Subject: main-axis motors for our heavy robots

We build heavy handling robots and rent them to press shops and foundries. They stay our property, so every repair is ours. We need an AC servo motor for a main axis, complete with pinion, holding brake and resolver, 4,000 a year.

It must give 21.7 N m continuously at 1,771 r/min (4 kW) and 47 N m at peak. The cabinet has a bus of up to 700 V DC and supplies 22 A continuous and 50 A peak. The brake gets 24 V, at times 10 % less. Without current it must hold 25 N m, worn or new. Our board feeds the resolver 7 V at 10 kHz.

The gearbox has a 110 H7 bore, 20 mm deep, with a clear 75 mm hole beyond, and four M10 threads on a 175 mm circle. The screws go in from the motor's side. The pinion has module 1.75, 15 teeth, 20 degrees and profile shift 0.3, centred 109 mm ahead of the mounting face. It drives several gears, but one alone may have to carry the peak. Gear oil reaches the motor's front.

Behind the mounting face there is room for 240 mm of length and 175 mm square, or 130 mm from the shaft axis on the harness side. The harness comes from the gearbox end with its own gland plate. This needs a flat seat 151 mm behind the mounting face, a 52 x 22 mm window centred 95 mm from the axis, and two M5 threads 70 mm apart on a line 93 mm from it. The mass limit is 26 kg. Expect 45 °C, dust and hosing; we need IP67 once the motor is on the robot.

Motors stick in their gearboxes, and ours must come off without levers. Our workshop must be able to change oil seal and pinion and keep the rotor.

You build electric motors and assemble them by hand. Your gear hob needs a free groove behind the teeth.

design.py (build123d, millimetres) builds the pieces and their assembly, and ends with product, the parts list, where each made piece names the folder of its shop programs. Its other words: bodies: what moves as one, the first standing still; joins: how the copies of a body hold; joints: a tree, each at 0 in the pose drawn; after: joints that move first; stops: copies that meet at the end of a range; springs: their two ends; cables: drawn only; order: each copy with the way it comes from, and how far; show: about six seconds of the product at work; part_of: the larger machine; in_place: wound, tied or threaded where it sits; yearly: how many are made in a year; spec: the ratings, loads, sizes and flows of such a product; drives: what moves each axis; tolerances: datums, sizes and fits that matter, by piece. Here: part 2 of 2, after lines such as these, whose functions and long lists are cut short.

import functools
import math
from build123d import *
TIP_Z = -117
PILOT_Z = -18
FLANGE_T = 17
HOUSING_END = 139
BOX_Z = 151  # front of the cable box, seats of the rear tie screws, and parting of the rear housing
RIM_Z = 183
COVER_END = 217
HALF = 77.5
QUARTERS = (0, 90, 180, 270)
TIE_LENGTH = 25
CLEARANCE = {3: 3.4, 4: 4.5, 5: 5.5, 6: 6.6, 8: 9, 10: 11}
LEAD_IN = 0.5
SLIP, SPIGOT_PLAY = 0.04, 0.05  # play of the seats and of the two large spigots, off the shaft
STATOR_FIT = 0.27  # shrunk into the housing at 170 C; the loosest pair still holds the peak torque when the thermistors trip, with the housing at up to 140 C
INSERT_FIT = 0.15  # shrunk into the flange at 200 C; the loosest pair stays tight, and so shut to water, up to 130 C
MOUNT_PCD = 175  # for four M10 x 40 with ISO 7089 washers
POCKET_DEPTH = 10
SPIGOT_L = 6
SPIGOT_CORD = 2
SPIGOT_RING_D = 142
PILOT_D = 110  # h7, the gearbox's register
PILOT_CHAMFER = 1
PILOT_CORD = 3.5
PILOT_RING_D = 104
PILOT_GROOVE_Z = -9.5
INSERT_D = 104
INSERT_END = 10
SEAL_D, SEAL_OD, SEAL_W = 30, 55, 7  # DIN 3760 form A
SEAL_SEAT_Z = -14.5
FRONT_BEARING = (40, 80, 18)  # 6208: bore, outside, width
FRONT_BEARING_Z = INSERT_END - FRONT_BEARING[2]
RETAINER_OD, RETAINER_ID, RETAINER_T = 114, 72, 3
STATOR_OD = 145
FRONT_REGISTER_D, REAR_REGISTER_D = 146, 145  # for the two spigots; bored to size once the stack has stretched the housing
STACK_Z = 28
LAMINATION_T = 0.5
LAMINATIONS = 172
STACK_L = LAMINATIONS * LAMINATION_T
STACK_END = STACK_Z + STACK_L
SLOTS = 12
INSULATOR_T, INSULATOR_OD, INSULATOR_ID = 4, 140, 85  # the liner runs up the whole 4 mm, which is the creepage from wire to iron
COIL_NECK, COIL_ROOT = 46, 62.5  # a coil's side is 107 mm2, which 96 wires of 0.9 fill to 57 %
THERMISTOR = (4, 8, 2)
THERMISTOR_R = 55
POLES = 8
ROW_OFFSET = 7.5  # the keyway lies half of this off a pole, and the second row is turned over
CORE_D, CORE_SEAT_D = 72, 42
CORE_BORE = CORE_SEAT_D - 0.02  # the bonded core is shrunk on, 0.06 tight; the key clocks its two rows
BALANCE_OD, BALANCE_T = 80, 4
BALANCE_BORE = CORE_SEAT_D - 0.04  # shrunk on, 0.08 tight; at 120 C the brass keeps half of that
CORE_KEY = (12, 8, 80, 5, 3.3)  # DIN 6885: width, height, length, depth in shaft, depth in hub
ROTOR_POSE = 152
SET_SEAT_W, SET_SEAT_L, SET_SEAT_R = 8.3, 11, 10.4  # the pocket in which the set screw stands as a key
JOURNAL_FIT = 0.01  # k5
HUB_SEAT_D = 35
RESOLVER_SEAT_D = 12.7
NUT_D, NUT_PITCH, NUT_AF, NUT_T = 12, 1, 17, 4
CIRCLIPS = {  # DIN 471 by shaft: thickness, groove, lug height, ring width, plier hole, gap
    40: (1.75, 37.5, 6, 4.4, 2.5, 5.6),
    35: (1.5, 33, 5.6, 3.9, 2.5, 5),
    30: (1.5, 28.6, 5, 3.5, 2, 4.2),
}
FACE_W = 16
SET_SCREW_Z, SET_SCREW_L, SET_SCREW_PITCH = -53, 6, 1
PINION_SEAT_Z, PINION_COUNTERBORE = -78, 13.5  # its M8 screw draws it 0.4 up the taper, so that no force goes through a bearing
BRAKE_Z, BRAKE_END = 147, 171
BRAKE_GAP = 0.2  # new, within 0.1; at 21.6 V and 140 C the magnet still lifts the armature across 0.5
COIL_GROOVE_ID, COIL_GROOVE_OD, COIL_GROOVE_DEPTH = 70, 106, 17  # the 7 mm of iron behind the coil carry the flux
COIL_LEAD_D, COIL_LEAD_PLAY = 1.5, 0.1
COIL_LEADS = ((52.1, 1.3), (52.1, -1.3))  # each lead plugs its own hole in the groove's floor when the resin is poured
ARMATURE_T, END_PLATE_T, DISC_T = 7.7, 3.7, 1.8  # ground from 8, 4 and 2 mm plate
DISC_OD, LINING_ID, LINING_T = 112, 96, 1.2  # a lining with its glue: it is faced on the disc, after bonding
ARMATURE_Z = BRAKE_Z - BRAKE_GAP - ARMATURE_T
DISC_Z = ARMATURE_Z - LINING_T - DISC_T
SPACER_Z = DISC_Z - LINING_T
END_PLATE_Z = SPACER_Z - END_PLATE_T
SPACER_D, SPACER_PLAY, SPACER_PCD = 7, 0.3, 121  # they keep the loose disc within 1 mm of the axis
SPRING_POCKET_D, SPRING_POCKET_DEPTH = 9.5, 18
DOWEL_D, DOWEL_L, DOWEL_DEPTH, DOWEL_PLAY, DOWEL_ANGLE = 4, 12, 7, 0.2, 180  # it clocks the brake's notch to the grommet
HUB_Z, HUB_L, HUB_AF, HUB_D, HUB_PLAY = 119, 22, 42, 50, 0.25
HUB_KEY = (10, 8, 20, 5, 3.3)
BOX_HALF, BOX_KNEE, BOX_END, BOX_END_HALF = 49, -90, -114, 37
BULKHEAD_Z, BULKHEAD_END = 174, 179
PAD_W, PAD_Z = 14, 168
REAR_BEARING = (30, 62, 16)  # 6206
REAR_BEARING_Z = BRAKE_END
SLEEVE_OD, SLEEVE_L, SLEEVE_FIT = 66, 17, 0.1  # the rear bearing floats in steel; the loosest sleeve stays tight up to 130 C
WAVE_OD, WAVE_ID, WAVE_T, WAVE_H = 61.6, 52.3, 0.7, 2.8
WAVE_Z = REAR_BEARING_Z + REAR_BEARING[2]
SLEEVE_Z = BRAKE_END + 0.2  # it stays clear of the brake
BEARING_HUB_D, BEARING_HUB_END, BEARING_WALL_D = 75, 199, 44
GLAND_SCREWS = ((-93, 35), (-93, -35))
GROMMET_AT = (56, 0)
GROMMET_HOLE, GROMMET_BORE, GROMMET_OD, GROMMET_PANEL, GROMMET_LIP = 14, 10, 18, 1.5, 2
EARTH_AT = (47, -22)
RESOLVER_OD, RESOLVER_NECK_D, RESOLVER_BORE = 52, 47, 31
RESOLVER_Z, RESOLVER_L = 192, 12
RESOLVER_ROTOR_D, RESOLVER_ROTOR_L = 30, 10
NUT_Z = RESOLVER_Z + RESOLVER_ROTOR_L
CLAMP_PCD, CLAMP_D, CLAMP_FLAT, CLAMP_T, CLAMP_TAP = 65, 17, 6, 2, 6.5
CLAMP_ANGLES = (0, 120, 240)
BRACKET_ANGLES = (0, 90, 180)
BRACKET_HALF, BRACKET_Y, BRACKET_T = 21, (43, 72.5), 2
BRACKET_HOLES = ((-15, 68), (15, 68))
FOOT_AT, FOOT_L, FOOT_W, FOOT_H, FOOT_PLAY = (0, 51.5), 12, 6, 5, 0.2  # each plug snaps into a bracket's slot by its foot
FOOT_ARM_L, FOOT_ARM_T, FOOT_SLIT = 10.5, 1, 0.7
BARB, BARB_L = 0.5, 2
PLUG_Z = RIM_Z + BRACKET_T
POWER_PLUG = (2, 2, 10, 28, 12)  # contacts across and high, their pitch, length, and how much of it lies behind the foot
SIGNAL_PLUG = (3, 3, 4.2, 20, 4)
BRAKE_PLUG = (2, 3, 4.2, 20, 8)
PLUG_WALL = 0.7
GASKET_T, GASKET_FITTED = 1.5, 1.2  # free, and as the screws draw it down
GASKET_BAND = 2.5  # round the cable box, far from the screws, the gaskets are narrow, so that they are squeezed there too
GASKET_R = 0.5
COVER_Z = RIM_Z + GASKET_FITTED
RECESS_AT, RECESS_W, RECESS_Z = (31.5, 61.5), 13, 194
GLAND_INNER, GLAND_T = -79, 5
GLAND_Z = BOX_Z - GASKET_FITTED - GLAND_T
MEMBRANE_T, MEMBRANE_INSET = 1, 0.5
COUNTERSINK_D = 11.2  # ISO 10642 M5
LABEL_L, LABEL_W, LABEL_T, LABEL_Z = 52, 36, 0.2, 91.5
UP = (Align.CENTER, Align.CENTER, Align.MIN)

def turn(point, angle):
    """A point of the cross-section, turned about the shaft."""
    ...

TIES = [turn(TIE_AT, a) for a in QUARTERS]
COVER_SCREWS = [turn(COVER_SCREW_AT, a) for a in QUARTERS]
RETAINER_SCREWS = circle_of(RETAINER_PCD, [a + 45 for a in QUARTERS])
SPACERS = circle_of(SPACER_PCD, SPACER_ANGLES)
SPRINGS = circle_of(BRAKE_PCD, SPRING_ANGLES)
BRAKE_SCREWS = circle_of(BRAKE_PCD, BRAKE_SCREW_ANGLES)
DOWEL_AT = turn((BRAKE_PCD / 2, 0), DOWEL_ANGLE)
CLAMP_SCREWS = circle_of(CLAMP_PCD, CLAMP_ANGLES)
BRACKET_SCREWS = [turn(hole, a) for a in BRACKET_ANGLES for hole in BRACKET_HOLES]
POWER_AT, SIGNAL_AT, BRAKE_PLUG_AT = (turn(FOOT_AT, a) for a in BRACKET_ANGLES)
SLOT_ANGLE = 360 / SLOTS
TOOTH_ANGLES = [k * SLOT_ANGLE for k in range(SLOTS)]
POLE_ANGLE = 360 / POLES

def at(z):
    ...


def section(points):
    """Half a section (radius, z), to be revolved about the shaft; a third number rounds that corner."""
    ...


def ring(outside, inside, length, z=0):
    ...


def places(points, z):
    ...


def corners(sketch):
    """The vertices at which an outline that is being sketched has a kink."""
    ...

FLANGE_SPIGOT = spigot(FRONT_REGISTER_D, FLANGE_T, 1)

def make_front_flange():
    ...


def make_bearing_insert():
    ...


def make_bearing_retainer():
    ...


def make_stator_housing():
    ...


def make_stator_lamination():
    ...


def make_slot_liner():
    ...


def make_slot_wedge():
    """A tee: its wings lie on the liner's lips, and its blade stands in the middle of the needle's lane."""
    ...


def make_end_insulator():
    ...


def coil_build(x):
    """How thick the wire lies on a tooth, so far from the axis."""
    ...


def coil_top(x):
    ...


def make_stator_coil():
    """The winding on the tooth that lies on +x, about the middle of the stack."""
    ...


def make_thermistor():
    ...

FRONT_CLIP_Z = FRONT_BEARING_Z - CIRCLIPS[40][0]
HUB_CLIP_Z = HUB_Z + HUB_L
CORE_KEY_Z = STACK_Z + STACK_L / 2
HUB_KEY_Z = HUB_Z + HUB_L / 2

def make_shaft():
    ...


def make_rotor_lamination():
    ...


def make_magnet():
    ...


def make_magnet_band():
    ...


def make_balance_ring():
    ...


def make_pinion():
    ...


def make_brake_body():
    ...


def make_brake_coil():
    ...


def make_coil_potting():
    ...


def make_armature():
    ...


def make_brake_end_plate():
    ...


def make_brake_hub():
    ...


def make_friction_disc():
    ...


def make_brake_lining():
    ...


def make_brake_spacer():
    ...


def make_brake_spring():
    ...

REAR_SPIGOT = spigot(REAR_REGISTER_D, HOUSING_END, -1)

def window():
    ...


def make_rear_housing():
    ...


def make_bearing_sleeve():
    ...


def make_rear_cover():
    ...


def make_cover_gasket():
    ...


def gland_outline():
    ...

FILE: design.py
def gland_face():
    with BuildSketch() as face:
        add(gland_outline())
        add(window(), mode=Mode.SUBTRACT)
        with Locations(*GLAND_SCREWS):
            Circle(CLEARANCE[5] / 2, mode=Mode.SUBTRACT)
    return face.sketch


def make_gland_plate():
    with BuildPart() as plate:
        extrude(gland_face(), amount=GLAND_T)
        with places(GLAND_SCREWS, 0):
            Cone(COUNTERSINK_D / 2, 0, COUNTERSINK_D / 2, align=UP, mode=Mode.SUBTRACT)
    return plate.part


def make_gland_gasket():
    """A frame, with a bar and an eye at each screw."""
    with BuildSketch() as openings:
        add(gland_outline())
        offset(amount=-GASKET_BAND)
        with Locations(*GLAND_SCREWS):
            Rectangle(HALF, GASKET_BAND, mode=Mode.SUBTRACT)
            Circle(CLEARANCE[5] / 2 + GASKET_BAND, mode=Mode.SUBTRACT)
        fillet(corners(openings), GASKET_R)
    with BuildPart() as gasket:
        with BuildSketch():
            add(gland_face())
            add(openings.sketch, mode=Mode.SUBTRACT)
        extrude(amount=GASKET_T)
    return gasket.part


def make_gland_membrane():
    """It shuts the window of the loose motor. On the robot, the harness's own gland, with its seal and strain relief, takes the plate's place."""
    with BuildPart() as membrane:
        with BuildSketch():
            add(gland_outline())
            offset(amount=-MEMBRANE_INSET)
            with Locations(*GLAND_SCREWS):
                Circle(COUNTERSINK_D / 2 + 0.4, mode=Mode.SUBTRACT)
        extrude(amount=MEMBRANE_T)
    return membrane.part


def make_resolver_clamp():
    with BuildPart() as clamp:
        with BuildSketch():
            Circle(CLAMP_D / 2)
            with Locations((CLAMP_FLAT, 0)):  # turned to the inside, the flat lets the resolver pass
                Rectangle(CLAMP_D, CLAMP_D, align=(Align.MIN, Align.CENTER), mode=Mode.SUBTRACT)
            Circle(CLEARANCE[3] / 2, mode=Mode.SUBTRACT)
        extrude(amount=CLAMP_T)
    return clamp.part


def make_plug_bracket():
    with BuildPart() as bracket:
        with BuildSketch():
            with Locations((0, sum(BRACKET_Y) / 2)):
                RectangleRounded(2 * BRACKET_HALF, BRACKET_Y[1] - BRACKET_Y[0], 4)
            with Locations(FOOT_AT):
                Rectangle(FOOT_L + FOOT_PLAY, FOOT_W + FOOT_PLAY, mode=Mode.SUBTRACT)
            with Locations(*BRACKET_HOLES):
                Circle(CLEARANCE[4] / 2, mode=Mode.SUBTRACT)
        extrude(amount=BRACKET_T)
    return bracket.part


def make_label():
    with BuildPart() as label:
        with BuildSketch():
            RectangleRounded(LABEL_L, LABEL_W, 1)
        extrude(amount=LABEL_T)
    return label.part


# ---------------------------------------------------------------- bought parts

SOCKET_HEADS = {3: (5.5, 3, 2.5), 4: (7, 4, 3), 8: (13, 8, 6)}  # ISO 4762: head, height, key
BUTTON_HEADS = {4: (7.6, 2.2, 2.5), 5: (9.5, 2.75, 3), 6: (10.5, 3.3, 4)}  # ISO 7380
BALL_SHARE = 0.15  # a bearing ball's radius, as a share of outside less bore


def hexagon(across_flats, z):
    with BuildSketch(at(z)) as outline:
        RegularPolygon(across_flats / 2, 6, major_radius=False)
    return outline.sketch


def shank(size, length):
    return [(0, -length), (size / 2 - 0.5, -length), (size / 2, 0.5 - length)]


def make_cap_screw(size, length):
    head, high, key = SOCKET_HEADS[size]
    with BuildPart() as screw:
        revolve(section([*shank(size, length), (size / 2, 0), (head / 2, 0), (head / 2, 0.9 * high), (head / 2 - 0.1 * high, high), (0, high)]), Axis.Z)
        extrude(hexagon(key, high), amount=-0.55 * high, mode=Mode.SUBTRACT)
    return screw.part


def make_button_screw(size, length):
    head, high, key = BUTTON_HEADS[size]
    with BuildPart() as screw:
        with BuildSketch(Plane.XZ):
            with BuildLine():
                Polyline((0.6 * key, high), (0, high), *shank(size, length), (size / 2, 0), (head / 2, 0), (head / 2, 0.15 * high))
                RadiusArc((0.6 * key, high), (head / 2, 0.15 * high), 0.55 * head)
            make_face()
        revolve(axis=Axis.Z)
        extrude(hexagon(key, high), amount=-0.6 * high, mode=Mode.SUBTRACT)
    return screw.part


def make_gland_screw():
    with BuildPart() as screw:
        revolve(section([*shank(5, 16), (5 / 2, (5 - COUNTERSINK_D) / 2), (COUNTERSINK_D / 2, 0), (0, 0)]), Axis.Z)
        extrude(hexagon(3, 0), amount=-2.2, mode=Mode.SUBTRACT)
    return screw.part


def make_set_screw():
    with BuildPart() as screw:
        revolve(section([*shank(8, SET_SCREW_L), (8 / 2, 0), (0, 0)]), Axis.Z)
        extrude(hexagon(4, 0), amount=-2, mode=Mode.SUBTRACT)
    return screw.part


def make_dowel():
    with BuildPart() as dowel:
        Cylinder(DOWEL_D / 2, DOWEL_L, align=UP)
        chamfer(dowel.edges().filter_by(GeomType.CIRCLE), DOWEL_D / 10)
    return dowel.part


def make_resolver_nut():
    with BuildPart() as nut:
        extrude(hexagon(NUT_AF, 0), amount=NUT_T)
        Hole(NUT_D / 2)
    return nut.part


def make_bearing_inner(bore, outside, width):
    with BuildPart() as inner:
        revolve(ring(bore + 0.32 * (outside - bore), bore, width), Axis.Z)
        chamfer(inner.edges().filter_by(GeomType.CIRCLE).group_by(SortBy.RADIUS)[0], 1)
        with Locations((0, 0, width / 2)):  # raceway
            Torus((bore + outside) / 4, BALL_SHARE * (outside - bore) + 0.02, mode=Mode.SUBTRACT)
    return inner.part


def make_bearing_outer(bore, outside, width):
    """The outer ring with balls and shields; the shields lie behind its faces."""
    with BuildPart() as outer:
        revolve(ring(outside, bore + 0.74 * (outside - bore), width), Axis.Z)
        chamfer(outer.edges().filter_by(GeomType.CIRCLE).group_by(SortBy.RADIUS)[-1], 1)
        revolve(ring(outside - 4, bore + 0.32 * (outside - bore) + 0.4, width - 1.2, 0.6), Axis.Z)
        with Locations((0, 0, width / 2)):  # the row of balls
            Torus((bore + outside) / 4, BALL_SHARE * (outside - bore))
    return outer.part


def make_o_ring(bore, cord):
    with BuildPart() as o_ring:
        Torus((bore + cord) / 2, cord / 2)
    return o_ring.part


def make_lip_seal():
    r, h, w = SEAL_D / 2, (SEAL_OD - SEAL_D) / 2, SEAL_W
    case = [(0.93, 0), (1, 0.1), (1, 0.9), (0.93, 1), (0.76, 1), (0.72, 0.95), (0.72, 0.28)]
    lip = [(0.3, 0.28), (0.25, 0.42), (0.3, 0.56), (0.3, 0.76), (0.36, 0.8), (0.36, 0.88), (0.3, 0.95), (0.23, 0.95), (0, 0.72), (0.205, 0.28), (0.22, 0)]
    with BuildPart() as seal:
        revolve(section([*[(r + a * h, b * w) for a, b in case], *[(r + a * w, b * w) for a, b in lip]]), Axis.Z)
        with Locations((0, 0, 0.66 * w)):
            Torus(r + 0.34 * w, 0.07 * w)  # garter spring
    return seal.part


def make_wave_spring():
    rise = (WAVE_H - WAVE_T) / 2
    inner, outer = (Edge.make_spline([(*turn((d / 2, 0), a), rise + rise * math.cos(math.radians(3 * a))) for a in range(0, 360, 10)], periodic=True) for d in (WAVE_ID, WAVE_OD))
    with BuildPart() as washer:
        extrude(Face.make_surface_from_curves(inner, outer), amount=WAVE_T, dir=(0, 0, 1))
    return washer.part


def make_circlip(shaft):
    thick, groove, lug, width, hole, gap = CIRCLIPS[shaft]
    inner, across = groove / 2, gap / 2 + hole
    with BuildPart() as clip:
        with BuildSketch():
            with Locations((0, 0.2 * width)):
                Circle(inner + 0.8 * width)
            with Locations((-across, -0.6 * inner), (across, -0.6 * inner)):
                Rectangle(2 * hole, inner + lug, align=(Align.CENTER, Align.MAX))
            Circle(inner + lug, mode=Mode.INTERSECT)
            Circle(inner, mode=Mode.SUBTRACT)
            Rectangle(gap, inner + 2 * lug, align=(Align.CENTER, Align.MAX), mode=Mode.SUBTRACT)
            with Locations(*[(x, -math.sqrt((inner + lug - hole) ** 2 - across**2)) for x in (-across, across)]):
                Circle(hole / 2, mode=Mode.SUBTRACT)
        extrude(amount=thick)
    return clip.part


def make_key(width, height, length, *_):
    """It lies along z, with its underside on x = 0."""
    with BuildPart() as key:
        with BuildSketch(Plane.YZ):
            SlotOverall(length, width, rotation=90)
        extrude(amount=height)
        chamfer(key.faces().sort_by(Axis.X)[0].edges() + key.faces().sort_by(Axis.X)[-1].edges(), 0.4)
    return key.part


def make_resolver_stator():
    with BuildPart() as stator:
        revolve(ring(RESOLVER_OD - SLIP, RESOLVER_BORE, BEARING_HUB_END - RESOLVER_Z), Axis.Z)
        revolve(ring(RESOLVER_NECK_D, RESOLVER_BORE, RESOLVER_L), Axis.Z)
    return stator.part


def make_resolver_rotor():
    with BuildPart() as rotor:
        revolve(ring(RESOLVER_ROTOR_D, RESOLVER_SEAT_D, RESOLVER_ROTOR_L), Axis.Z)
        chamfer(rotor.edges().filter_by(GeomType.CIRCLE).group_by(SortBy.RADIUS)[0], LEAD_IN)
    return rotor.part


def make_grommet():
    with BuildPart() as grommet:
        for z in (-GROMMET_LIP, GROMMET_PANEL):
            revolve(ring(GROMMET_OD, GROMMET_BORE, GROMMET_LIP, z), Axis.Z)
        fillet(grommet.edges().filter_by(GeomType.CIRCLE).group_by(SortBy.RADIUS)[-1], 0.8)
        revolve(ring(GROMMET_HOLE, GROMMET_BORE, GROMMET_PANEL), Axis.Z)
    return grommet.part


def plug_size(count, pitch):
    return count * pitch + 2 * PLUG_WALL


def plug_foot():
    """A rib with a springy arm along each side. The barbs at the arms' free ends catch under the bracket."""
    half, under, free_end = FOOT_W / 2, -BRACKET_T - FOOT_PLAY, Plane.YZ.offset(-FOOT_L / 2)
    with BuildPart() as foot:
        Box(FOOT_L, half, FOOT_H, align=(Align.CENTER, Align.MIN, Align.MAX))
        with BuildSketch(free_end):  # the slit frees the arm from rib and plug
            with Locations((half, -FOOT_H)):
                Rectangle(FOOT_ARM_T + FOOT_SLIT, FOOT_H, align=(Align.MAX, Align.MIN))
                Rectangle(FOOT_ARM_T, FOOT_H - FOOT_SLIT, align=(Align.MAX, Align.MIN), mode=Mode.SUBTRACT)
        extrude(amount=FOOT_ARM_L, mode=Mode.SUBTRACT)
        with BuildSketch(free_end):
            Polygon((half, under), (half, -FOOT_H), (half + BARB, under), align=None)
        extrude(amount=BARB_L)
        mirror(about=Plane.XZ)
    return foot.part


def make_plug(across, high, pitch, length, behind, foot_angle=0):
    """A keyed receptacle that lies on z = 0 with its mouth toward -x, and its foot along the bracket's slot."""
    width, height = plug_size(across, pitch), plug_size(high, pitch)
    mouth = Plane.YZ.offset(behind - length) * Pos(0, height / 2)
    with BuildPart() as plug:
        with BuildSketch(mouth):
            RectangleRounded(width, height, PLUG_WALL)
        extrude(amount=length)
        with BuildSketch(mouth):
            Rectangle(across * pitch, high * pitch)
            with Locations((0, high * pitch / 2)):
                Rectangle(1, 2, mode=Mode.SUBTRACT)  # key
        extrude(amount=length / 2, mode=Mode.SUBTRACT)
        with BuildSketch(Plane(mouth).offset(length / 2)):
            with GridLocations(pitch, pitch, across, high):
                Circle(pitch / 6)
        extrude(amount=3 - length / 2)
        with BuildSketch(at(height / 2)):  # ramp for the latch of the harness's plug
            with Locations((behind - length, width / 2)):
                Polygon((2, 0), (6, 0), (6, 3 * BARB), align=None)
        extrude(amount=2, both=True)
        add(plug_foot(), rotation=(0, 0, foot_angle))
    return plug.part


TERMINAL_T, TERMINAL_BARREL, TERMINAL_REACH = 0.8, 4, 11.8
EARTH_WASHER = (9, 4.3, 0.5)  # DIN 137 M4, pressed flat: outside, bore, thickness


def make_earth_washer():
    with BuildPart() as washer:
        revolve(ring(*EARTH_WASHER), Axis.Z)
    return washer.part


def make_earth_terminal():
    with BuildPart() as terminal:
        with BuildSketch():
            Circle(8.5 / 2)
            Rectangle(7.6, 3.4, align=(Align.MIN, Align.CENTER))
            Circle(4.3 / 2, mode=Mode.SUBTRACT)
        extrude(amount=TERMINAL_T)
        with BuildSketch(Plane.YZ.offset(7)):
            with Locations((0, TERMINAL_BARREL / 2)):
                Circle(TERMINAL_BARREL / 2)
                Circle(TERMINAL_BARREL / 2 - TERMINAL_T, mode=Mode.SUBTRACT)
        extrude(amount=TERMINAL_REACH - 7)
    return terminal.part


# ---------------------------------------------------------------- wiring

MOTOR = Location((0, 0, HALF)) * Location(Plane.YZ)
ROTOR = MOTOR * Rot(0, 0, ROTOR_POSE)
PHASE_D, LINK_D, SMALL_LEAD_D = 3, 2, 1.2
PHASES = (  # colour, its first coil, radius of its ring, its place in the grommet, column and row of its contact
    ("brown", 0, 47, (59.3, 0), (1, 1)),
    ("black", 30, 49.3, (57.2, 2.9), (1, 0)),
    ("grey", -30, 51.6, (57.2, -2.9), (0, 1)),
)
STAR_R = 60  # the star ring lies on the front end turns
THERMISTOR_LEAD_AT = (56.2, 0.7)
LEAD_SWING = 3.8  # beside the friction disc the stator's leads lie so much further out than in the grommet
TURN_IN_X = 27  # here the leads turn toward the plugs
BRAKE_ROW, THERMISTOR_ROW = 1, 2  # in the brake plug: pins 2 and 5, pins 3 and 6
LEAD_RISE = 4  # their leads pass under the phases, and rise to the plug


def world(x, y, z):
    return tuple(round(v, 2) for v in (MOTOR * Pos(x, y, z)).position)


def heading(way):
    return (round(way.Z, 3), round(way.X, 3), round(way.Y, 3))


def lead(d, colour, *points):
    """A lead along straight runs between the points, bent at a little over three diameters."""
    points, stops = [Vector(p) for p in points], []
    for a, b, c in zip(points, points[1:], points[2:]):
        into, out = (b - a).normalized(), (c - b).normalized()
        half = math.radians(into.get_angle(out)) / 2
        radius = 3.3 * d
        stops += [(b - into * radius * math.tan(half), into), (b + (out - into).normalized() * radius * (1 / math.cos(half) - 1), (into + out).normalized()), (b + out * radius * math.tan(half), out)]
    stops = [(points[0], (points[1] - points[0]).normalized()), *stops, (points[-1], (points[-1] - points[-2]).normalized())]
    stops = [s for s, before in zip(stops, [None, *stops]) if before is None or (s[0] - before[0]).length > 0.2]
    return {"d": d, "finish": f"{colour} plastic", "through": [["frame", world(*p), heading(way)] for p, way in stops]}


def link(d, colour, radius, z, start, end, clear=3):
    """A sleeved link along an arc on the end turns, from one coil or thermistor to another."""
    angles = [start + clear + (end - start - 2 * clear) * k / 4 for k in range(5)]
    through = [["frame", world(*turn((radius, 0), a), z), heading(Vector(turn((0, 1), a)))] for a in angles]
    return {"d": d, "finish": f"{colour} plastic", "through": through}


def contact(plug, place, column, row):
    """Where a wire enters a plug."""
    across, high, pitch, _, behind = plug
    return (place[0] + behind, place[1] + pitch * (column - (across - 1) / 2), PLUG_Z + PLUG_WALL + pitch * (row + 0.5))


def to_plug(place, end, rise=0):
    return [(*place, end[2] - rise), (TURN_IN_X, *end[1:]), end]


def past_brake(x, y):
    return [(x + LEAD_SWING, y, BRAKE_Z), (x, y, BRAKE_END - PAD_W / 2)]


def wiring():
    cables = []
    for colour, first, radius, (x, y), pole in PHASES:
        out = x + LEAD_SWING
        lying = coil_top(out) + PHASE_D / 2
        start = [(*turn((out, 0), 0.9 * first), lying), (*turn((out, 0), first / 2), lying - 1), (out, y, lying - 1)] if first else [(COIL_ROOT, y, coil_top(COIL_ROOT))]
        cables.append(lead(PHASE_D, colour, *start, *past_brake(x, y), *to_plug((x, y), contact(POWER_PLUG, POWER_AT, *pole))))
        cables += [link(LINK_D, colour, radius, coil_top(radius) + LINK_D / 2, first + a, first + a + 90) for a in QUARTERS[:3]]
    cables += [link(LINK_D, "white", STAR_R, STACK_Z - INSULATOR_T - coil_build(STAR_R) - LINK_D / 2, a, a + SLOT_ANGLE) for a in TOOTH_ANGLES[1:]]
    for column, (side, colour) in enumerate(((-1, "black"), (1, "red"))):
        x, y = THERMISTOR_LEAD_AT[0], side * THERMISTOR_LEAD_AT[1]
        level = coil_top(THERMISTOR_R) + THERMISTOR[2] + SMALL_LEAD_D / 2
        start = [(*turn((THERMISTOR_R, 0), side * SLOT_ANGLE), level), (x + LEAD_SWING, y, level + 1)]
        cables.append(lead(SMALL_LEAD_D, "blue", *start, *past_brake(x, y), *to_plug((x, y), contact(BRAKE_PLUG, BRAKE_PLUG_AT, column, THERMISTOR_ROW), LEAD_RISE)))
        cables.append(link(SMALL_LEAD_D, "blue", THERMISTOR_R, coil_top(THERMISTOR_R) + THERMISTOR[2] / 2, (column - 1) * SLOT_ANGLE, column * SLOT_ANGLE, 4))
        place = COIL_LEADS[1 - column]
        cables.append(lead(COIL_LEAD_D, colour, (*place, BRAKE_Z + COIL_GROOVE_DEPTH), *to_plug(place, contact(BRAKE_PLUG, BRAKE_PLUG_AT, column, BRAKE_ROW), LEAD_RISE)))
    barrel, end = (EARTH_AT[0], EARTH_AT[1] + TERMINAL_REACH, RIM_Z + TERMINAL_BARREL / 2), contact(POWER_PLUG, POWER_AT, 0, 0)
    cables.append(lead(PHASE_D, "green", barrel, (barrel[0], 0, barrel[2]), *to_plug((barrel[0] - 3, 14), end)))
    level, end = RESOLVER_Z + RESOLVER_L - PHASE_D / 2, contact(SIGNAL_PLUG, SIGNAL_AT, 1, 2)
    cables.append(lead(PHASE_D, "grey", (-RESOLVER_NECK_D / 2, 0, level), (1.5 - BEARING_HUB_D / 2, 0, level), (end[0] + 3.5, *end[1:]), end))
    return cables


def fixed(points, z, flipped=False):
    return [MOTOR * Pos(x, y, z) * Rot(180 * flipped, 0, 0) for x, y in points]


def copies(places, piece):
    return [place * piece for place in places]


MAGNET_PLACES = [(k * POLE_ANGLE + side * ROW_OFFSET / 2, STACK_Z + STACK_L / 2 - side * STACK_L / 4) for side in (1, -1) for k in range(POLES)]
ROW = LAMINATIONS // 2

if __name__ == "__main__":
    rotor_lamination, insulator, spigot_ring = make_rotor_lamination(), make_end_insulator(), make_o_ring(SPIGOT_RING_D, SPIGOT_CORD)
    assembly = Compound(children=[
        MOTOR * make_stator_housing(),  # Stator housing-1
        MOTOR * make_front_flange(),  # Front flange-1
        MOTOR * make_bearing_insert(),  # Bearing insert-1
        MOTOR * make_rear_housing(),  # Rear housing-1
        MOTOR * Pos(0, 0, SLEEVE_Z) * make_bearing_sleeve(),  # Bearing sleeve-1
        MOTOR * make_rear_cover(),  # Rear cover-1
        *copies(fixed(TIES, POCKET_DEPTH, True) + fixed(TIES, BOX_Z), make_cap_screw(8, TIE_LENGTH)),  # Tie screw
        *copies(fixed([(0, 0)], FLANGE_T + SPIGOT_L / 2) + fixed([(0, 0)], HOUSING_END - SPIGOT_L / 2), spigot_ring),  # Housing O-ring
        MOTOR * Pos(0, 0, PILOT_GROOVE_Z) * make_o_ring(PILOT_RING_D, PILOT_CORD),  # Pilot O-ring-1
        MOTOR * Pos(0, 0, SEAL_SEAT_Z) * Rot(180, 0, 0) * make_lip_seal(),  # Lip seal-1
        MOTOR * Pos(0, 0, FRONT_BEARING_Z) * make_bearing_outer(*FRONT_BEARING),  # Front bearing outer ring-1
        MOTOR * Pos(0, 0, INSERT_END) * make_bearing_retainer(),  # Bearing retainer-1
        *copies(fixed(RETAINER_SCREWS, INSERT_END + RETAINER_T), make_button_screw(5, 12)),  # Retainer screw
        *copies([MOTOR * Pos(0, 0, STACK_Z + k * LAMINATION_T) for k in range(LAMINATIONS)], make_stator_lamination()),  # Stator lamination
        *copies([MOTOR * Pos(0, 0, STACK_Z - INSULATOR_T) * Rot(0, 0, a + SLOT_ANGLE / 2) for a in TOOTH_ANGLES], make_slot_liner()),  # Slot liner
        *copies(fixed([(0, 0)], STACK_Z, True) + fixed([(0, 0)], STACK_END), insulator),  # End insulator
        *copies([MOTOR * Pos(0, 0, STACK_Z + STACK_L / 2) * Rot(0, 0, a) for a in TOOTH_ANGLES], make_stator_coil()),  # Stator coil
        *copies([MOTOR * Pos(0, 0, STACK_Z + STACK_L / 2) * Rot(0, 0, a + SLOT_ANGLE / 2) for a in TOOTH_ANGLES], make_slot_wedge()),  # Slot wedge
        *copies([MOTOR * Rot(0, 0, phase[1]) * Pos(THERMISTOR_R, 0, coil_top(THERMISTOR_R)) * Rot(0, -SLOT_ANGLE / 2, 0) for phase in PHASES], make_thermistor()),  # Thermistor
        ROTOR * make_shaft(),  # Shaft-1
        ROTOR * make_pinion(),  # Pinion-1
        ROTOR * Pos(0, 0, PINION_SEAT_Z) * Rot(180, 0, 0) * make_cap_screw(8, 30),  # Pinion screw-1
        ROTOR * Pos(SET_SEAT_R + SET_SCREW_L, 0, SET_SCREW_Z) * Rot(0, 90, 0) * make_set_screw(),  # Set screw-1
        ROTOR * Pos(0, 0, FRONT_BEARING_Z) * make_bearing_inner(*FRONT_BEARING),  # Front bearing inner ring-1
        ROTOR * Pos(0, 0, FRONT_CLIP_Z) * make_circlip(40),  # Front circlip-1
        ROTOR * Pos(CORE_SEAT_D / 2 - CORE_KEY[3], 0, CORE_KEY_Z) * make_key(*CORE_KEY),  # Core key-1
        *copies([ROTOR * Pos(0, 0, STACK_Z + k * LAMINATION_T) for k in range(ROW)], rotor_lamination),  # Rotor lamination
        *copies([ROTOR * Pos(0, 0, STACK_Z + (k + 1) * LAMINATION_T) * Rot(180, 0, 0) for k in range(ROW, LAMINATIONS)], rotor_lamination),  # Rotor lamination
        *copies([ROTOR * Pos(0, 0, z) * Rot(0, 0, a) for a, z in MAGNET_PLACES], make_magnet()),  # Magnet
        ROTOR * Pos(0, 0, STACK_Z) * make_magnet_band(),  # Magnet band-1
        *copies([ROTOR * Pos(0, 0, z) for z in (STACK_Z - BALANCE_T, STACK_END)], make_balance_ring()),  # Balance ring
        ROTOR * Pos(HUB_SEAT_D / 2 - HUB_KEY[3], 0, HUB_KEY_Z) * make_key(*HUB_KEY),  # Hub key-1
        ROTOR * Pos(0, 0, HUB_Z) * make_brake_hub(),  # Brake hub-1
        ROTOR * Pos(0, 0, HUB_CLIP_Z) * make_circlip(35),  # Hub circlip-1
        ROTOR * Pos(0, 0, DISC_Z) * make_friction_disc(),  # Friction disc-1
        *copies([ROTOR * Pos(0, 0, z) for z in (SPACER_Z, DISC_Z + DISC_T)], make_brake_lining()),  # Brake lining
        MOTOR * Pos(0, 0, BRAKE_Z) * make_brake_body(),  # Brake body-1
        MOTOR * Pos(0, 0, BRAKE_Z) * make_brake_coil(),  # Brake coil-1
        MOTOR * Pos(0, 0, BRAKE_Z) * make_coil_potting(),  # Coil potting-1
        MOTOR * Pos(0, 0, ARMATURE_Z) * make_armature(),  # Armature-1
        MOTOR * Pos(0, 0, END_PLATE_Z) * make_brake_end_plate(),  # Brake end plate-1
        *copies(fixed(SPRINGS, BRAKE_Z - BRAKE_GAP), make_brake_spring()),  # Brake spring
        *copies(fixed(SPACERS, SPACER_Z), make_brake_spacer()),  # Brake spacer
        *copies(fixed(SPACERS, END_PLATE_Z, True), make_button_screw(4, 25)),  # Spacer screw

        *copies(fixed(BRAKE_SCREWS, RIM_Z), make_button_screw(6, 20)),  # Brake screw
        MOTOR * Pos(*DOWEL_AT, BRAKE_END - DOWEL_DEPTH) * make_dowel(),  # Brake dowel-1
        ROTOR * Pos(0, 0, REAR_BEARING_Z) * make_bearing_inner(*REAR_BEARING),  # Rear bearing inner ring-1
        MOTOR * Pos(0, 0, REAR_BEARING_Z) * make_bearing_outer(*REAR_BEARING),  # Rear bearing outer ring-1
        ROTOR * Pos(0, 0, WAVE_Z) * make_circlip(30),  # Rear circlip-1
        MOTOR * Pos(0, 0, WAVE_Z) * make_wave_spring(),  # Wave spring-1
        MOTOR * Pos(0, 0, RESOLVER_Z) * make_resolver_stator(),  # Resolver stator-1
        ROTOR * Pos(0, 0, RESOLVER_Z) * make_resolver_rotor(),  # Resolver rotor-1
        ROTOR * Pos(0, 0, NUT_Z) * make_resolver_nut(),  # Resolver nut-1
        *copies([p * Rot(0, 0, a) for p, a in zip(fixed(CLAMP_SCREWS, BEARING_HUB_END), CLAMP_ANGLES)], make_resolver_clamp()),  # Resolver clamp
        *copies(fixed(CLAMP_SCREWS, BEARING_HUB_END + CLAMP_T), make_cap_screw(3, 8)),  # Clamp screw
        MOTOR * Pos(*GROMMET_AT, BULKHEAD_Z) * make_grommet(),  # Grommet-1
        *copies([MOTOR * Pos(0, 0, RIM_Z) * Rot(0, 0, a) for a in BRACKET_ANGLES], make_plug_bracket()),  # Plug bracket
        *copies(fixed(BRACKET_SCREWS, PLUG_Z), make_button_screw(4, 8)),  # Bracket screw
        MOTOR * Pos(*POWER_AT, PLUG_Z) * make_plug(*POWER_PLUG),  # Power plug-1
        MOTOR * Pos(*SIGNAL_AT, PLUG_Z) * make_plug(*SIGNAL_PLUG, BRACKET_ANGLES[1]),  # Signal plug-1
        MOTOR * Pos(*BRAKE_PLUG_AT, PLUG_Z) * make_plug(*BRAKE_PLUG),  # Brake plug-1
        MOTOR * Pos(*EARTH_AT, RIM_Z) * Rot(0, 0, 90) * make_earth_terminal(),  # Earth terminal-1
        MOTOR * Pos(*EARTH_AT, RIM_Z + TERMINAL_T) * make_earth_washer(),  # Earth washer-1
        MOTOR * Pos(*EARTH_AT, RIM_Z + TERMINAL_T + EARTH_WASHER[2]) * make_cap_screw(4, 8),  # Earth screw-1
        MOTOR * Pos(0, 0, (RIM_Z + COVER_Z - GASKET_T) / 2) * make_cover_gasket(),  # Cover gasket-1
        *copies(fixed(COVER_SCREWS, RECESS_Z), make_button_screw(6, 20)),  # Cover screw
        MOTOR * Pos(0, 0, BOX_Z - (GASKET_FITTED + GASKET_T) / 2) * make_gland_gasket(),  # Gland gasket-1
        MOTOR * Pos(0, 0, GLAND_Z) * make_gland_plate(),  # Gland plate-1
        MOTOR * Pos(0, 0, GLAND_Z - MEMBRANE_T) * make_gland_membrane(),  # Gland membrane-1
        *copies(fixed(GLAND_SCREWS, GLAND_Z, True), make_gland_screw()),  # Gland screw
        Location((LABEL_Z, 0, 2 * HALF)) * make_label(),  # Label-1
    ])

ORANGE = "#d9633b paint"
FRONT, REAR = [-1, 0, 0], [1, 0, 0]
RESOLVER = "frameless resolver, size 21, bore 12.7, 7 V 10 kHz"
FRONT_BALL_BEARING = "ball bearing 6208-2Z/C3, 40 x 80 x 18, grease to 160 C"
REAR_BALL_BEARING = "ball bearing 6206-2Z/C3, 30 x 62 x 16, grease to 160 C"


def made(name, material, finish, **words):
    return {name: {"folder": name.lower().replace(" ", "_"), "material": material, "finish": finish, **words}}


def bought(name, what, material=None, finish=None, grams=None, **words):
    given = {"bought": what, "material": material, "finish": finish, "grams": grams, **words}
    return {name: {word: value for word, value in given.items() if value is not None}}


def names(piece, count, first=1):
    return [f"{piece}-{k}" for k in range(first, first + count)]


def put(what, way, travel=40):
    return {"put": [what] if isinstance(what, str) else what, "from": way, "travel": travel}


def radially(angle):
    return heading(Vector(turn((1, 0), angle + ROTOR_POSE)))


def bands(*seats):
    """Tolerances of a piece's round seats, each as diameter, station and band."""
    return {"features": [{"at": [0, 0, z], "d": d, "size": band} for d, z, band in seats]}


def lands(outline, band):
    """The two seats of a spigot, beside its groove."""
    return [(2 * r, (start + end) / 2, band) for (r, start), (_, end) in (outline[1:3], outline[-2:])]


def thickness(radius, size, band):
    """Tolerance between the two faces of a ring."""
    return {"datums": [[0, radius, 0]], "features": [{"at": [0, radius, size], "place": band}]}


STATOR_STACK, ROTOR_STACK, MAGNETS = names("Stator lamination", LAMINATIONS), names("Rotor lamination", LAMINATIONS), names("Magnet", 2 * POLES)
COILS, LINERS, WEDGES, THERMISTORS = names("Stator coil", SLOTS), names("Slot liner", SLOTS), names("Slot wedge", SLOTS), names("Thermistor", len(PHASES))
BRAKE_SPRINGS, BRACKETS, PLUGS = names("Brake spring", len(SPRINGS)), names("Plug bracket", len(BRACKET_ANGLES)), ["Power plug-1", "Signal plug-1", "Brake plug-1"]

product = {
    "name": "Robot main-axis AC servo motor with pinion, brake and resolver",
    "yearly": 4000,
    "part_of": "industrial robot",
    "pieces": {
        **made("Stator housing", "aluminium 6061-T6", ORANGE),  # its two registers are sized last, with the stator in
        **made("Front flange", "aluminium A356", ORANGE),
        **made("Bearing insert", "steel C45", "bright steel"),  # its bearing seat is sized last, to H7 in the flange
        **made("Bearing retainer", "mild steel S235", "zinc steel"),
        **made("Rear housing", "aluminium A356", ORANGE),
        **made("Rear cover", "aluminium A380", ORANGE),
        **made("Stator lamination", "electrical steel M400-50A", "grey steel"),
        **made("Slot liner", "PPSU", "white plastic", flexible=True),
        **made("Slot wedge", "PPSU", "white plastic"),
        **made("End insulator", "PPS-GF40", "black plastic"),
        **made("Shaft", "alloy steel 42CrMo4", "bright steel"),
        **made("Pinion", "case-hardening steel 16MnCr5", "grey steel"),
        **made("Rotor lamination", "electrical steel M400-50A", "grey steel"),
        **made("Balance ring", "brass C260", "brass"),
        **made("Brake hub", "steel C45", "bright steel"),
        **made("Friction disc", "steel C45", "bright steel"),
        **made("Brake lining", "bakelite", "#4a4038 plastic"),
        **made("Brake body", "mild steel S235", "zinc steel"),
        **made("Armature", "mild steel S235", "bright steel"),
        **made("Brake end plate", "mild steel S235", "bright steel"),
        **made("Brake spacer", "free-cutting steel 11SMnPb30", "bright steel"),
        **made("Brake spring", "spring steel", "blackened steel"),
        **made("Resolver clamp", "galvanised steel DX51D", "zinc steel"),
        **made("Plug bracket", "galvanised steel DX51D", "zinc steel"),
        **made("Cover gasket", "rubber FKM", "black rubber"),  # nitrile would not stand the heat
        **made("Gland gasket", "rubber NBR", "black rubber"),
        **made("Gland plate", "aluminium 5052-H32", ORANGE),
        **made("Gland membrane", "rubber NBR", "black rubber"),
        **made("Label", "PET", "#e6e0de plastic"),
        **made("Bearing sleeve", "steel C45", "bright steel"),  # its bore is sized last, to H7 in the housing
        **bought("Stator coil", "enamelled copper winding wire 0.9, inverter grade, 200 C, 96 turns, vacuum impregnated in class F varnish", "copper", "copper", 132),  # four in parallel: 0.15 ohm a phase
        **bought("Brake coil", "self-bonding enamelled copper winding wire 0.56, 735 turns, wrapped in polyimide tape, 24 V 41 W", "copper", "copper", 455),
        **bought("Coil potting", "epoxy potting resin, class F", "epoxy resin", "#3a2c20 plastic", 9),
        **bought("Magnet", "neodymium arc magnet N38UH, 27 x 42.8 x 4.9", "neodymium", "nickel", 33),
        **bought("Magnet band", "glass-fibre banding tape in epoxy, 0.3", "glass fibre", "#c9c08a plastic", 12),
        **bought("Thermistor", "PTC thermistor 150 C, one of a triplet to DIN 44082", "ceramic", "blue plastic", 0.2),
        **bought("Front bearing inner ring", FRONT_BALL_BEARING, "bearing steel 100Cr6", "bright steel", 110),
        **bought("Front bearing outer ring", FRONT_BALL_BEARING, "bearing steel 100Cr6", "bright steel", 260),
        **bought("Rear bearing inner ring", REAR_BALL_BEARING, "bearing steel 100Cr6", "bright steel", 60),
        **bought("Rear bearing outer ring", REAR_BALL_BEARING, "bearing steel 100Cr6", "bright steel", 140),
        **bought("Resolver stator", RESOLVER, "electrical steel and copper", "grey steel", 100),
        **bought("Resolver rotor", RESOLVER, "electrical steel and copper", "grey steel", 45),
        **bought("Lip seal", "rotary shaft seal 30 x 55 x 7, type A, fkm", "rubber FKM", "black rubber", 21),
        **bought("Pilot O-ring", "ORING 104x3.5", "rubber FKM", "black rubber"),
        **bought("Housing O-ring", f"ORING {SPIGOT_RING_D}x{SPIGOT_CORD}", "rubber FKM", "black rubber"),
        **bought("Wave spring", "wave spring washer for bearing 6206, 61.6 x 52.3 x 0.7, 120 N", "spring steel", "bright steel", 4.6),  # 5.5 high when free
        **bought("Front circlip", "shaft circlip DIN 471 40 x 1.75, groove 37.5 x 1.85", "spring steel", "blackened spring steel", 6, flexible=True),
        **bought("Hub circlip", "shaft circlip DIN 471 35 x 1.5, groove 33 x 1.6", "spring steel", "blackened spring steel", 4, flexible=True),
        **bought("Rear circlip", "shaft circlip DIN 471 30 x 1.5, groove 28.6 x 1.6", "spring steel", "blackened spring steel", 3.3, flexible=True),
        **bought("Core key", "parallel key DIN6885 A 12 x 8 x 80, steel C45", "steel C45", "bright steel", 58),
        **bought("Hub key", "parallel key DIN6885 A 10 x 8 x 20, steel C45", "steel C45", "bright steel", 11),
        **bought("Grommet", "rubber grommet for a 14 mm hole, 14 x 10, 1.5 mm panel, silicone", "silicone", "black rubber", 1.1, flexible=True),
        **bought("Power plug", "latching power connector with snap foot, 4 pins, 10 pitch, keyed, 1000 V, 60 A, 130 C", "PBT-GF30 V0", "white plastic", 18),
        **bought("Signal plug", "latching connector with snap foot, 9 pins, 4.2 pitch, keyed, 5 A, 130 C", "PBT-GF30 V0", "black plastic", 5),
        **bought("Brake plug", "latching connector with snap foot, 6 pins, 4.2 pitch, keyed, 5 A, 130 C", "PBT-GF30 V0", "black plastic", 4),
        **bought("Earth terminal", "crimp ring terminal M4, bare, 1.5-2.5 mm2", "copper, tinned", "tin", 0.7),
        # All screws but the earth screw, and the resolver's nut, are set with thread locker, which has no join of its own here
        **bought("Tie screw", f"ISO4762 M8x{TIE_LENGTH}", finish=ORANGE),
        **bought("Cover screw", "ISO7380 M6x20", finish=ORANGE),  # at 3.5 N m
        **bought("Gland screw", "ISO10642 M5x16", finish="blackened steel"),  # at 1 N m
        **bought("Set screw", f"socket set screw with flat point, fine thread M8 x {SET_SCREW_PITCH}, {SET_SCREW_L} long", "steel", "black paint", 1.8, threads=[{"male": True, "d": 8, "pitch": SET_SCREW_PITCH, "from": [0, 0, 0], "to": [0, 0, -SET_SCREW_L]}]),
        **bought("Pinion screw", "ISO4762 M8x30", finish="blackened steel"),  # grade 12.9, at 35 N m
        **bought("Retainer screw", "ISO7380 M5x12"),
        **bought("Spacer screw", "ISO7380 M4x25"),
        **bought("Brake screw", "ISO7380 M6x20"),
        **bought("Brake dowel", f"ISO2338 {DOWEL_D}x{DOWEL_L}"),
        **bought("Clamp screw", "ISO4762 M3x8"),
        **bought("Bracket screw", "ISO7380 M4x8"),
        **bought("Earth screw", "ISO4762 M4x8"),
        **bought("Earth washer", "DIN137 M4"),
        **bought("Resolver nut", "thin hexagon nut M12 x 1, DIN 80705", "steel", "zinc steel", 4.3, threads=[{"male": False, "d": NUT_D, "pitch": NUT_PITCH, "from": [0, 0, 0], "to": [0, 0, NUT_T]}]),
    },
    "tolerances": {
        # The shrink fits, which must stay tight when hot, the bearings' seats, and the spigots that keep these in line
        "Stator housing": bands((STATOR_OD, CORE_KEY_Z, "JS7"), (FRONT_REGISTER_D, FLANGE_T + SPIGOT_L / 2, "JS7"), (REAR_REGISTER_D, HOUSING_END - SPIGOT_L / 2, "JS7")),
        "Stator lamination": bands((STATOR_OD + STATOR_FIT, LAMINATION_T / 2, [-0.05, 0.065])),
        "Front flange": bands((INSERT_D, INSERT_END / 2, "JS7"), *lands(FLANGE_SPIGOT, "js7")),
        "Bearing insert": bands((INSERT_D + INSERT_FIT, INSERT_END / 2, "js7"), (FRONT_BEARING[1], 0, "H7"), (PILOT_D, PILOT_Z + 2 * PILOT_CHAMFER, "h7")),
        "Rear housing": bands((SLEEVE_OD, SLEEVE_Z + SLEEVE_L / 2, "JS7"), *lands(REAR_SPIGOT, "js7")),
        "Bearing sleeve": bands((SLEEVE_OD + SLEEVE_FIT, SLEEVE_L / 2, [-0.01, 0.01]), (REAR_BEARING[1], SLEEVE_L / 2, "H7")),
        "Shaft": bands((FRONT_BEARING[0] + JOURNAL_FIT, 0, [-0.008, 0.003]), (REAR_BEARING[0] + JOURNAL_FIT, REAR_BEARING_Z + REAR_BEARING[2] / 2, [-0.008, 0.001])),  # k5
        "Rotor lamination": bands((CORE_BORE, LAMINATION_T / 2, [-0.04, 0.035])),
        "Balance ring": bands((BALANCE_BORE, BALANCE_T / 2, "JS7")),
        # What sets the brake's gap
        "Brake spacer": thickness((SPACER_D + CLEARANCE[4]) / 4, BRAKE_Z - SPACER_Z, 0.015),
        "Armature": thickness(LINING_ID / 2, ARMATURE_T, 0.015),
        "Friction disc": thickness(LINING_ID / 2, DISC_T, 0.015),
        "Brake lining": thickness((DISC_OD + LINING_ID) / 4, LINING_T, 0.025),
    },
    "bodies": {
        "frame": ["Stator housing-1"],
        "rotor": [
            "Shaft-1", "Pinion-1", "Pinion screw-1", "Set screw-1", "Front bearing inner ring-1", "Rear bearing inner ring-1", "Front circlip-1", "Hub circlip-1", "Rear circlip-1",
            "Core key-1", *ROTOR_STACK, *MAGNETS, "Magnet band-1", *names("Balance ring", 2), "Hub key-1", "Brake hub-1", "Friction disc-1", *names("Brake lining", 2), "Resolver rotor-1", "Resolver nut-1",
        ],
        "armature": ["Armature-1"],
    },
    "joins": [
        ["Bearing insert-1", "Front flange-1", "press"],
        ["Bearing sleeve-1", "Rear housing-1", "press"],
        ["Lip seal-1", "Bearing insert-1", "press"],
        *[[a, b, "glue"] for stack in (STATOR_STACK, ROTOR_STACK) for a, b in zip(stack, stack[1:])],  # bonding varnish
        *[[sheet, "Stator housing-1", "press"] for sheet in STATOR_STACK],
        ["End insulator-1", STATOR_STACK[0], "glue"],  # impregnating resin, as on coils and liners
        ["End insulator-2", STATOR_STACK[-1], "glue"],
        *[[coil, "End insulator-2", "linked"] for coil in COILS],  # wound over both insulators and impregnated with them
        *[[liner, coil, "glue"] for liner, coil in zip(LINERS, COILS)],
        *[[wedge, liner, "glue"] for wedge, liner in zip(WEDGES, LINERS)],
        *[[thermistor, COILS[round(phase[1] / SLOT_ANGLE)], "glue"] for thermistor, phase in zip(THERMISTORS, PHASES)],
        *[[magnet, ROTOR_STACK[ROW // 2 + k // POLES * ROW], "glue"] for k, magnet in enumerate(MAGNETS)],  # each is bonded to all the sheets under it
        ["Magnet band-1", MAGNETS[0], "tie"],  # wound round all the magnets and cured on them
        *[[part, "Shaft-1", "press"] for part in (*ROTOR_STACK, "Pinion-1", "Balance ring-1", "Balance ring-2", "Front bearing inner ring-1", "Rear bearing inner ring-1", "Core key-1", "Hub key-1")],
        *[[lining, "Friction disc-1", "glue"] for lining in names("Brake lining", 2)],
        *[["Coil potting-1", part, "glue"] for part in ("Brake body-1", "Brake coil-1")],
        ["Brake dowel-1", "Brake body-1", "press"],
        *[[plug, bracket, "snap"] for plug, bracket in zip(PLUGS, BRACKETS)],
        ["Gland membrane-1", "Gland plate-1", "glue"],
        ["Label-1", "Stator housing-1", "glue"],
    ],
    "joints": [
        {"name": "brake", "type": "slide", "on": "frame", "moves": "armature", "at": world(0, 0, ARMATURE_Z), "axis": REAR, "range": [0, BRAKE_GAP]},
        {"name": "rotor", "type": "hinge", "on": "frame", "moves": "rotor", "at": world(0, 0, 0), "axis": REAR, "after": {"brake": BRAKE_GAP}},
    ],
    "stops": [{"joint": "brake", "at": 0, "between": ["Armature-1", "Brake lining-2"]}, {"joint": "brake", "at": BRAKE_GAP, "between": ["Armature-1", "Brake body-1"]}],
    "springs": [{"copy": spring, "from": ["frame", world(*place, BRAKE_Z + SPRING_POCKET_DEPTH)], "to": ["armature", world(*place, BRAKE_Z - BRAKE_GAP)]} for spring, place in zip(BRAKE_SPRINGS, SPRINGS)],
    "drives": [
        {"joint": "rotor", "by": ["Stator coil-1", "Magnet-1"], "rated": 21.7, "peak": 47, "speed": 1771 * 6, "brake": True},
    ],
    # Supply, all from the robot's cabinet through its harness, which enters by the gland plate; the cabinet's stop circuit cuts both rails, and the brake closes.
    #   Inverter, bus to 700 V DC, 19 A at rated torque and 42 A (59 A crest) at peak torque: power plug (1000 V, 60 A) pins U, V, W by 2.5 mm2 leads to three rings, each with four coils in parallel to the star ring; its fourth pin to the earth screw.
    #   Brake output, 24 V DC 1.7 A: brake plug pins 2 (+) and 5 (-) to the brake coil.
    #   Drive's thermistor input: brake plug pins 3 and 6 to three PTCs in series, one on a coil of each phase.
    #   Measurement board, 7 V 10 kHz 50 mA: signal plug to the resolver's R1-R2, S1-S3 and S2-S4, three twisted pairs in one shield.
    "cables": wiring(),
    "order": [
        {"group": "stator", "steps": [
            {"put": [STATOR_STACK[0]]},
            *[put(sheet, REAR, 5) for sheet in STATOR_STACK[1:]],
            put(LINERS, REAR, 100),
            put("End insulator-1", FRONT), put("End insulator-2", REAR),
            {"put": COILS, "in_place": "wound"},
            put(WEDGES, REAR, 120),
            put(THERMISTORS, REAR),  # then the stator is wired and impregnated
        ]},
        {"group": "flange", "steps": [
            {"put": ["Front flange-1"]},
            put("Bearing insert-1", FRONT),  # once cold, the pair goes back to the lathe for the insert's last set-up
            put(["Front bearing inner ring-1", "Front bearing outer ring-1"], REAR),
            put("Bearing retainer-1", REAR),
            put(names("Retainer screw", 4), REAR),
            put("Housing O-ring-1", REAR),
        ]},
        {"group": "core", "steps": [{"put": [ROTOR_STACK[0]]}, *[put(sheet, REAR, 5) for sheet in ROTOR_STACK[1:]]]},
        {"group": "rotor", "steps": [
            {"put": ["Shaft-1"]},
            put("Balance ring-1", REAR, 190),
            put("Core key-1", radially(0)),
            put("@core", REAR, 190),
            put("Balance ring-2", REAR, 100),
            *[put(magnet, radially(angle)) for magnet, (angle, _) in zip(MAGNETS, MAGNET_PLACES)],
            {"put": ["Magnet band-1"], "in_place": "wound"},
            put("@flange", FRONT, 100),  # by a sleeve on the bearing's inner ring, through the seal's bore
            put("Front circlip-1", FRONT, 70),
            put("Lip seal-1", FRONT, 60),
            put("Pinion-1", FRONT, 50),  # the shaft's rear end stands on the anvil
            put("Pinion screw-1", FRONT, 80),
            put("Set screw-1", radially(0)),
        ]},
        {"group": "disc", "steps": [{"put": ["Friction disc-1"]}, put("Brake lining-1", FRONT), put("Brake lining-2", REAR)]},  # once cured, the linings are faced
        {"group": "brake", "steps": [
            {"put": ["Brake body-1"]},
            put("Brake dowel-1", REAR),
            put("Brake coil-1", FRONT),
            {"put": ["Coil potting-1"], "in_place": "poured"},
            put(BRAKE_SPRINGS, FRONT),
            put("Armature-1", FRONT),
            put(names("Brake spacer", len(SPACERS)), FRONT),
            put("@disc", FRONT),
            put("Brake end plate-1", FRONT),
            put(names("Spacer screw", len(SPACERS)), FRONT),
        ]},
        {"group": "rear", "steps": [
            {"put": ["Rear housing-1"]},
            put("Bearing sleeve-1", FRONT, 70),  # into the housing at 200 C; once cold, the pair goes back to the lathe for the sleeve's last set-up
            put("Grommet-1", REAR),
            put("Wave spring-1", FRONT, 70),
            put(["Rear bearing inner ring-1", "Rear bearing outer ring-1"], FRONT, 70),
            put("@brake", FRONT, 60),  # it shuts bearing and wave spring in
            put(names("Brake screw", 4), REAR),
            put("Housing O-ring-2", FRONT),
        ]},
        {"group": "gland", "steps": [{"put": ["Gland plate-1"]}, put("Gland membrane-1", FRONT)]},
        {"group": "housing", "steps": [{"put": ["Stator housing-1"]}, put("@stator", FRONT, 130)]},
        {"put": ["@rotor"]},  # upright, with the pinion's end on the anvil
        put("@housing", REAR, 210),  # on guides, against the magnets' pull
        put(names("Tie screw", 4), FRONT),
        put("Hub key-1", radially(0), 8) | {"path": [[8 * v for v in radially(0)], [100, 0, 0]]},
        put("Brake hub-1", REAR, 100),
        put("Hub circlip-1", REAR, 80),  # with its lugs over a corner of the hub, where the disc's square hole passes them
        put("@rear", REAR, 90),  # with 24 V on the brake, so that the disc finds the hub; a tube presses on the bearing's inner ring, and the shaft takes the force to the anvil
        put("Rear circlip-1", REAR),
        put(names("Tie screw", 4, 5), REAR, 80),
        put(["Resolver stator-1", "Resolver rotor-1"], REAR),
        put("Resolver nut-1", REAR),
        put(names("Resolver clamp", 3), REAR),
        put(names("Clamp screw", 3), REAR),
        put(BRACKETS, REAR),
        put(names("Bracket screw", len(BRACKET_SCREWS)), REAR),
        put(PLUGS, REAR),
        put("Earth terminal-1", REAR),
        put("Earth washer-1", REAR),
        put("Earth screw-1", REAR),
        put("Cover gasket-1", REAR),
        put("Rear cover-1", REAR),
        put(names("Cover screw", 4), REAR, 50),
        put("Gland gasket-1", FRONT),
        put("@gland", FRONT),
        put(names("Gland screw", 2), FRONT),
        put("Label-1", [0, 0, 1]),
        put("Pilot O-ring-1", FRONT, 120),
    ],
    "show": [
        {"move": {"brake": BRAKE_GAP}, "seconds": 0.4},
        {"move": {"rotor": 1080}, "seconds": 2.8},
        {"move": {"rotor": 0}, "seconds": 2.4},
        {"move": {"brake": 0}, "seconds": 0.4},
    ],
    "spec": {
        "size": [COVER_END - TIP_Z, HALF - BOX_END, 2 * HALF],
        "grams": 23000,
        "ip": 67,  # when bolted to its gearbox, with the harness's gland in place
        "watts": 4000,
        "mates": [["Front flange-1", f"PCD {MOUNT_PCD}"]],
        "work": [{"drive": "brake", "by": "motor", "out": "brake", "travel": BRAKE_GAP, "rated": 2300}],
        "loads": [
            {"joint": "rotor", "newton_metres": 47},
            {"on": "Pinion-1", "newtons": 3800, "way": [0, 0, -1], "at": world(0, 0, TIP_Z + FACE_W / 2)},  # peak torque on one mesh
        ],
    },
}
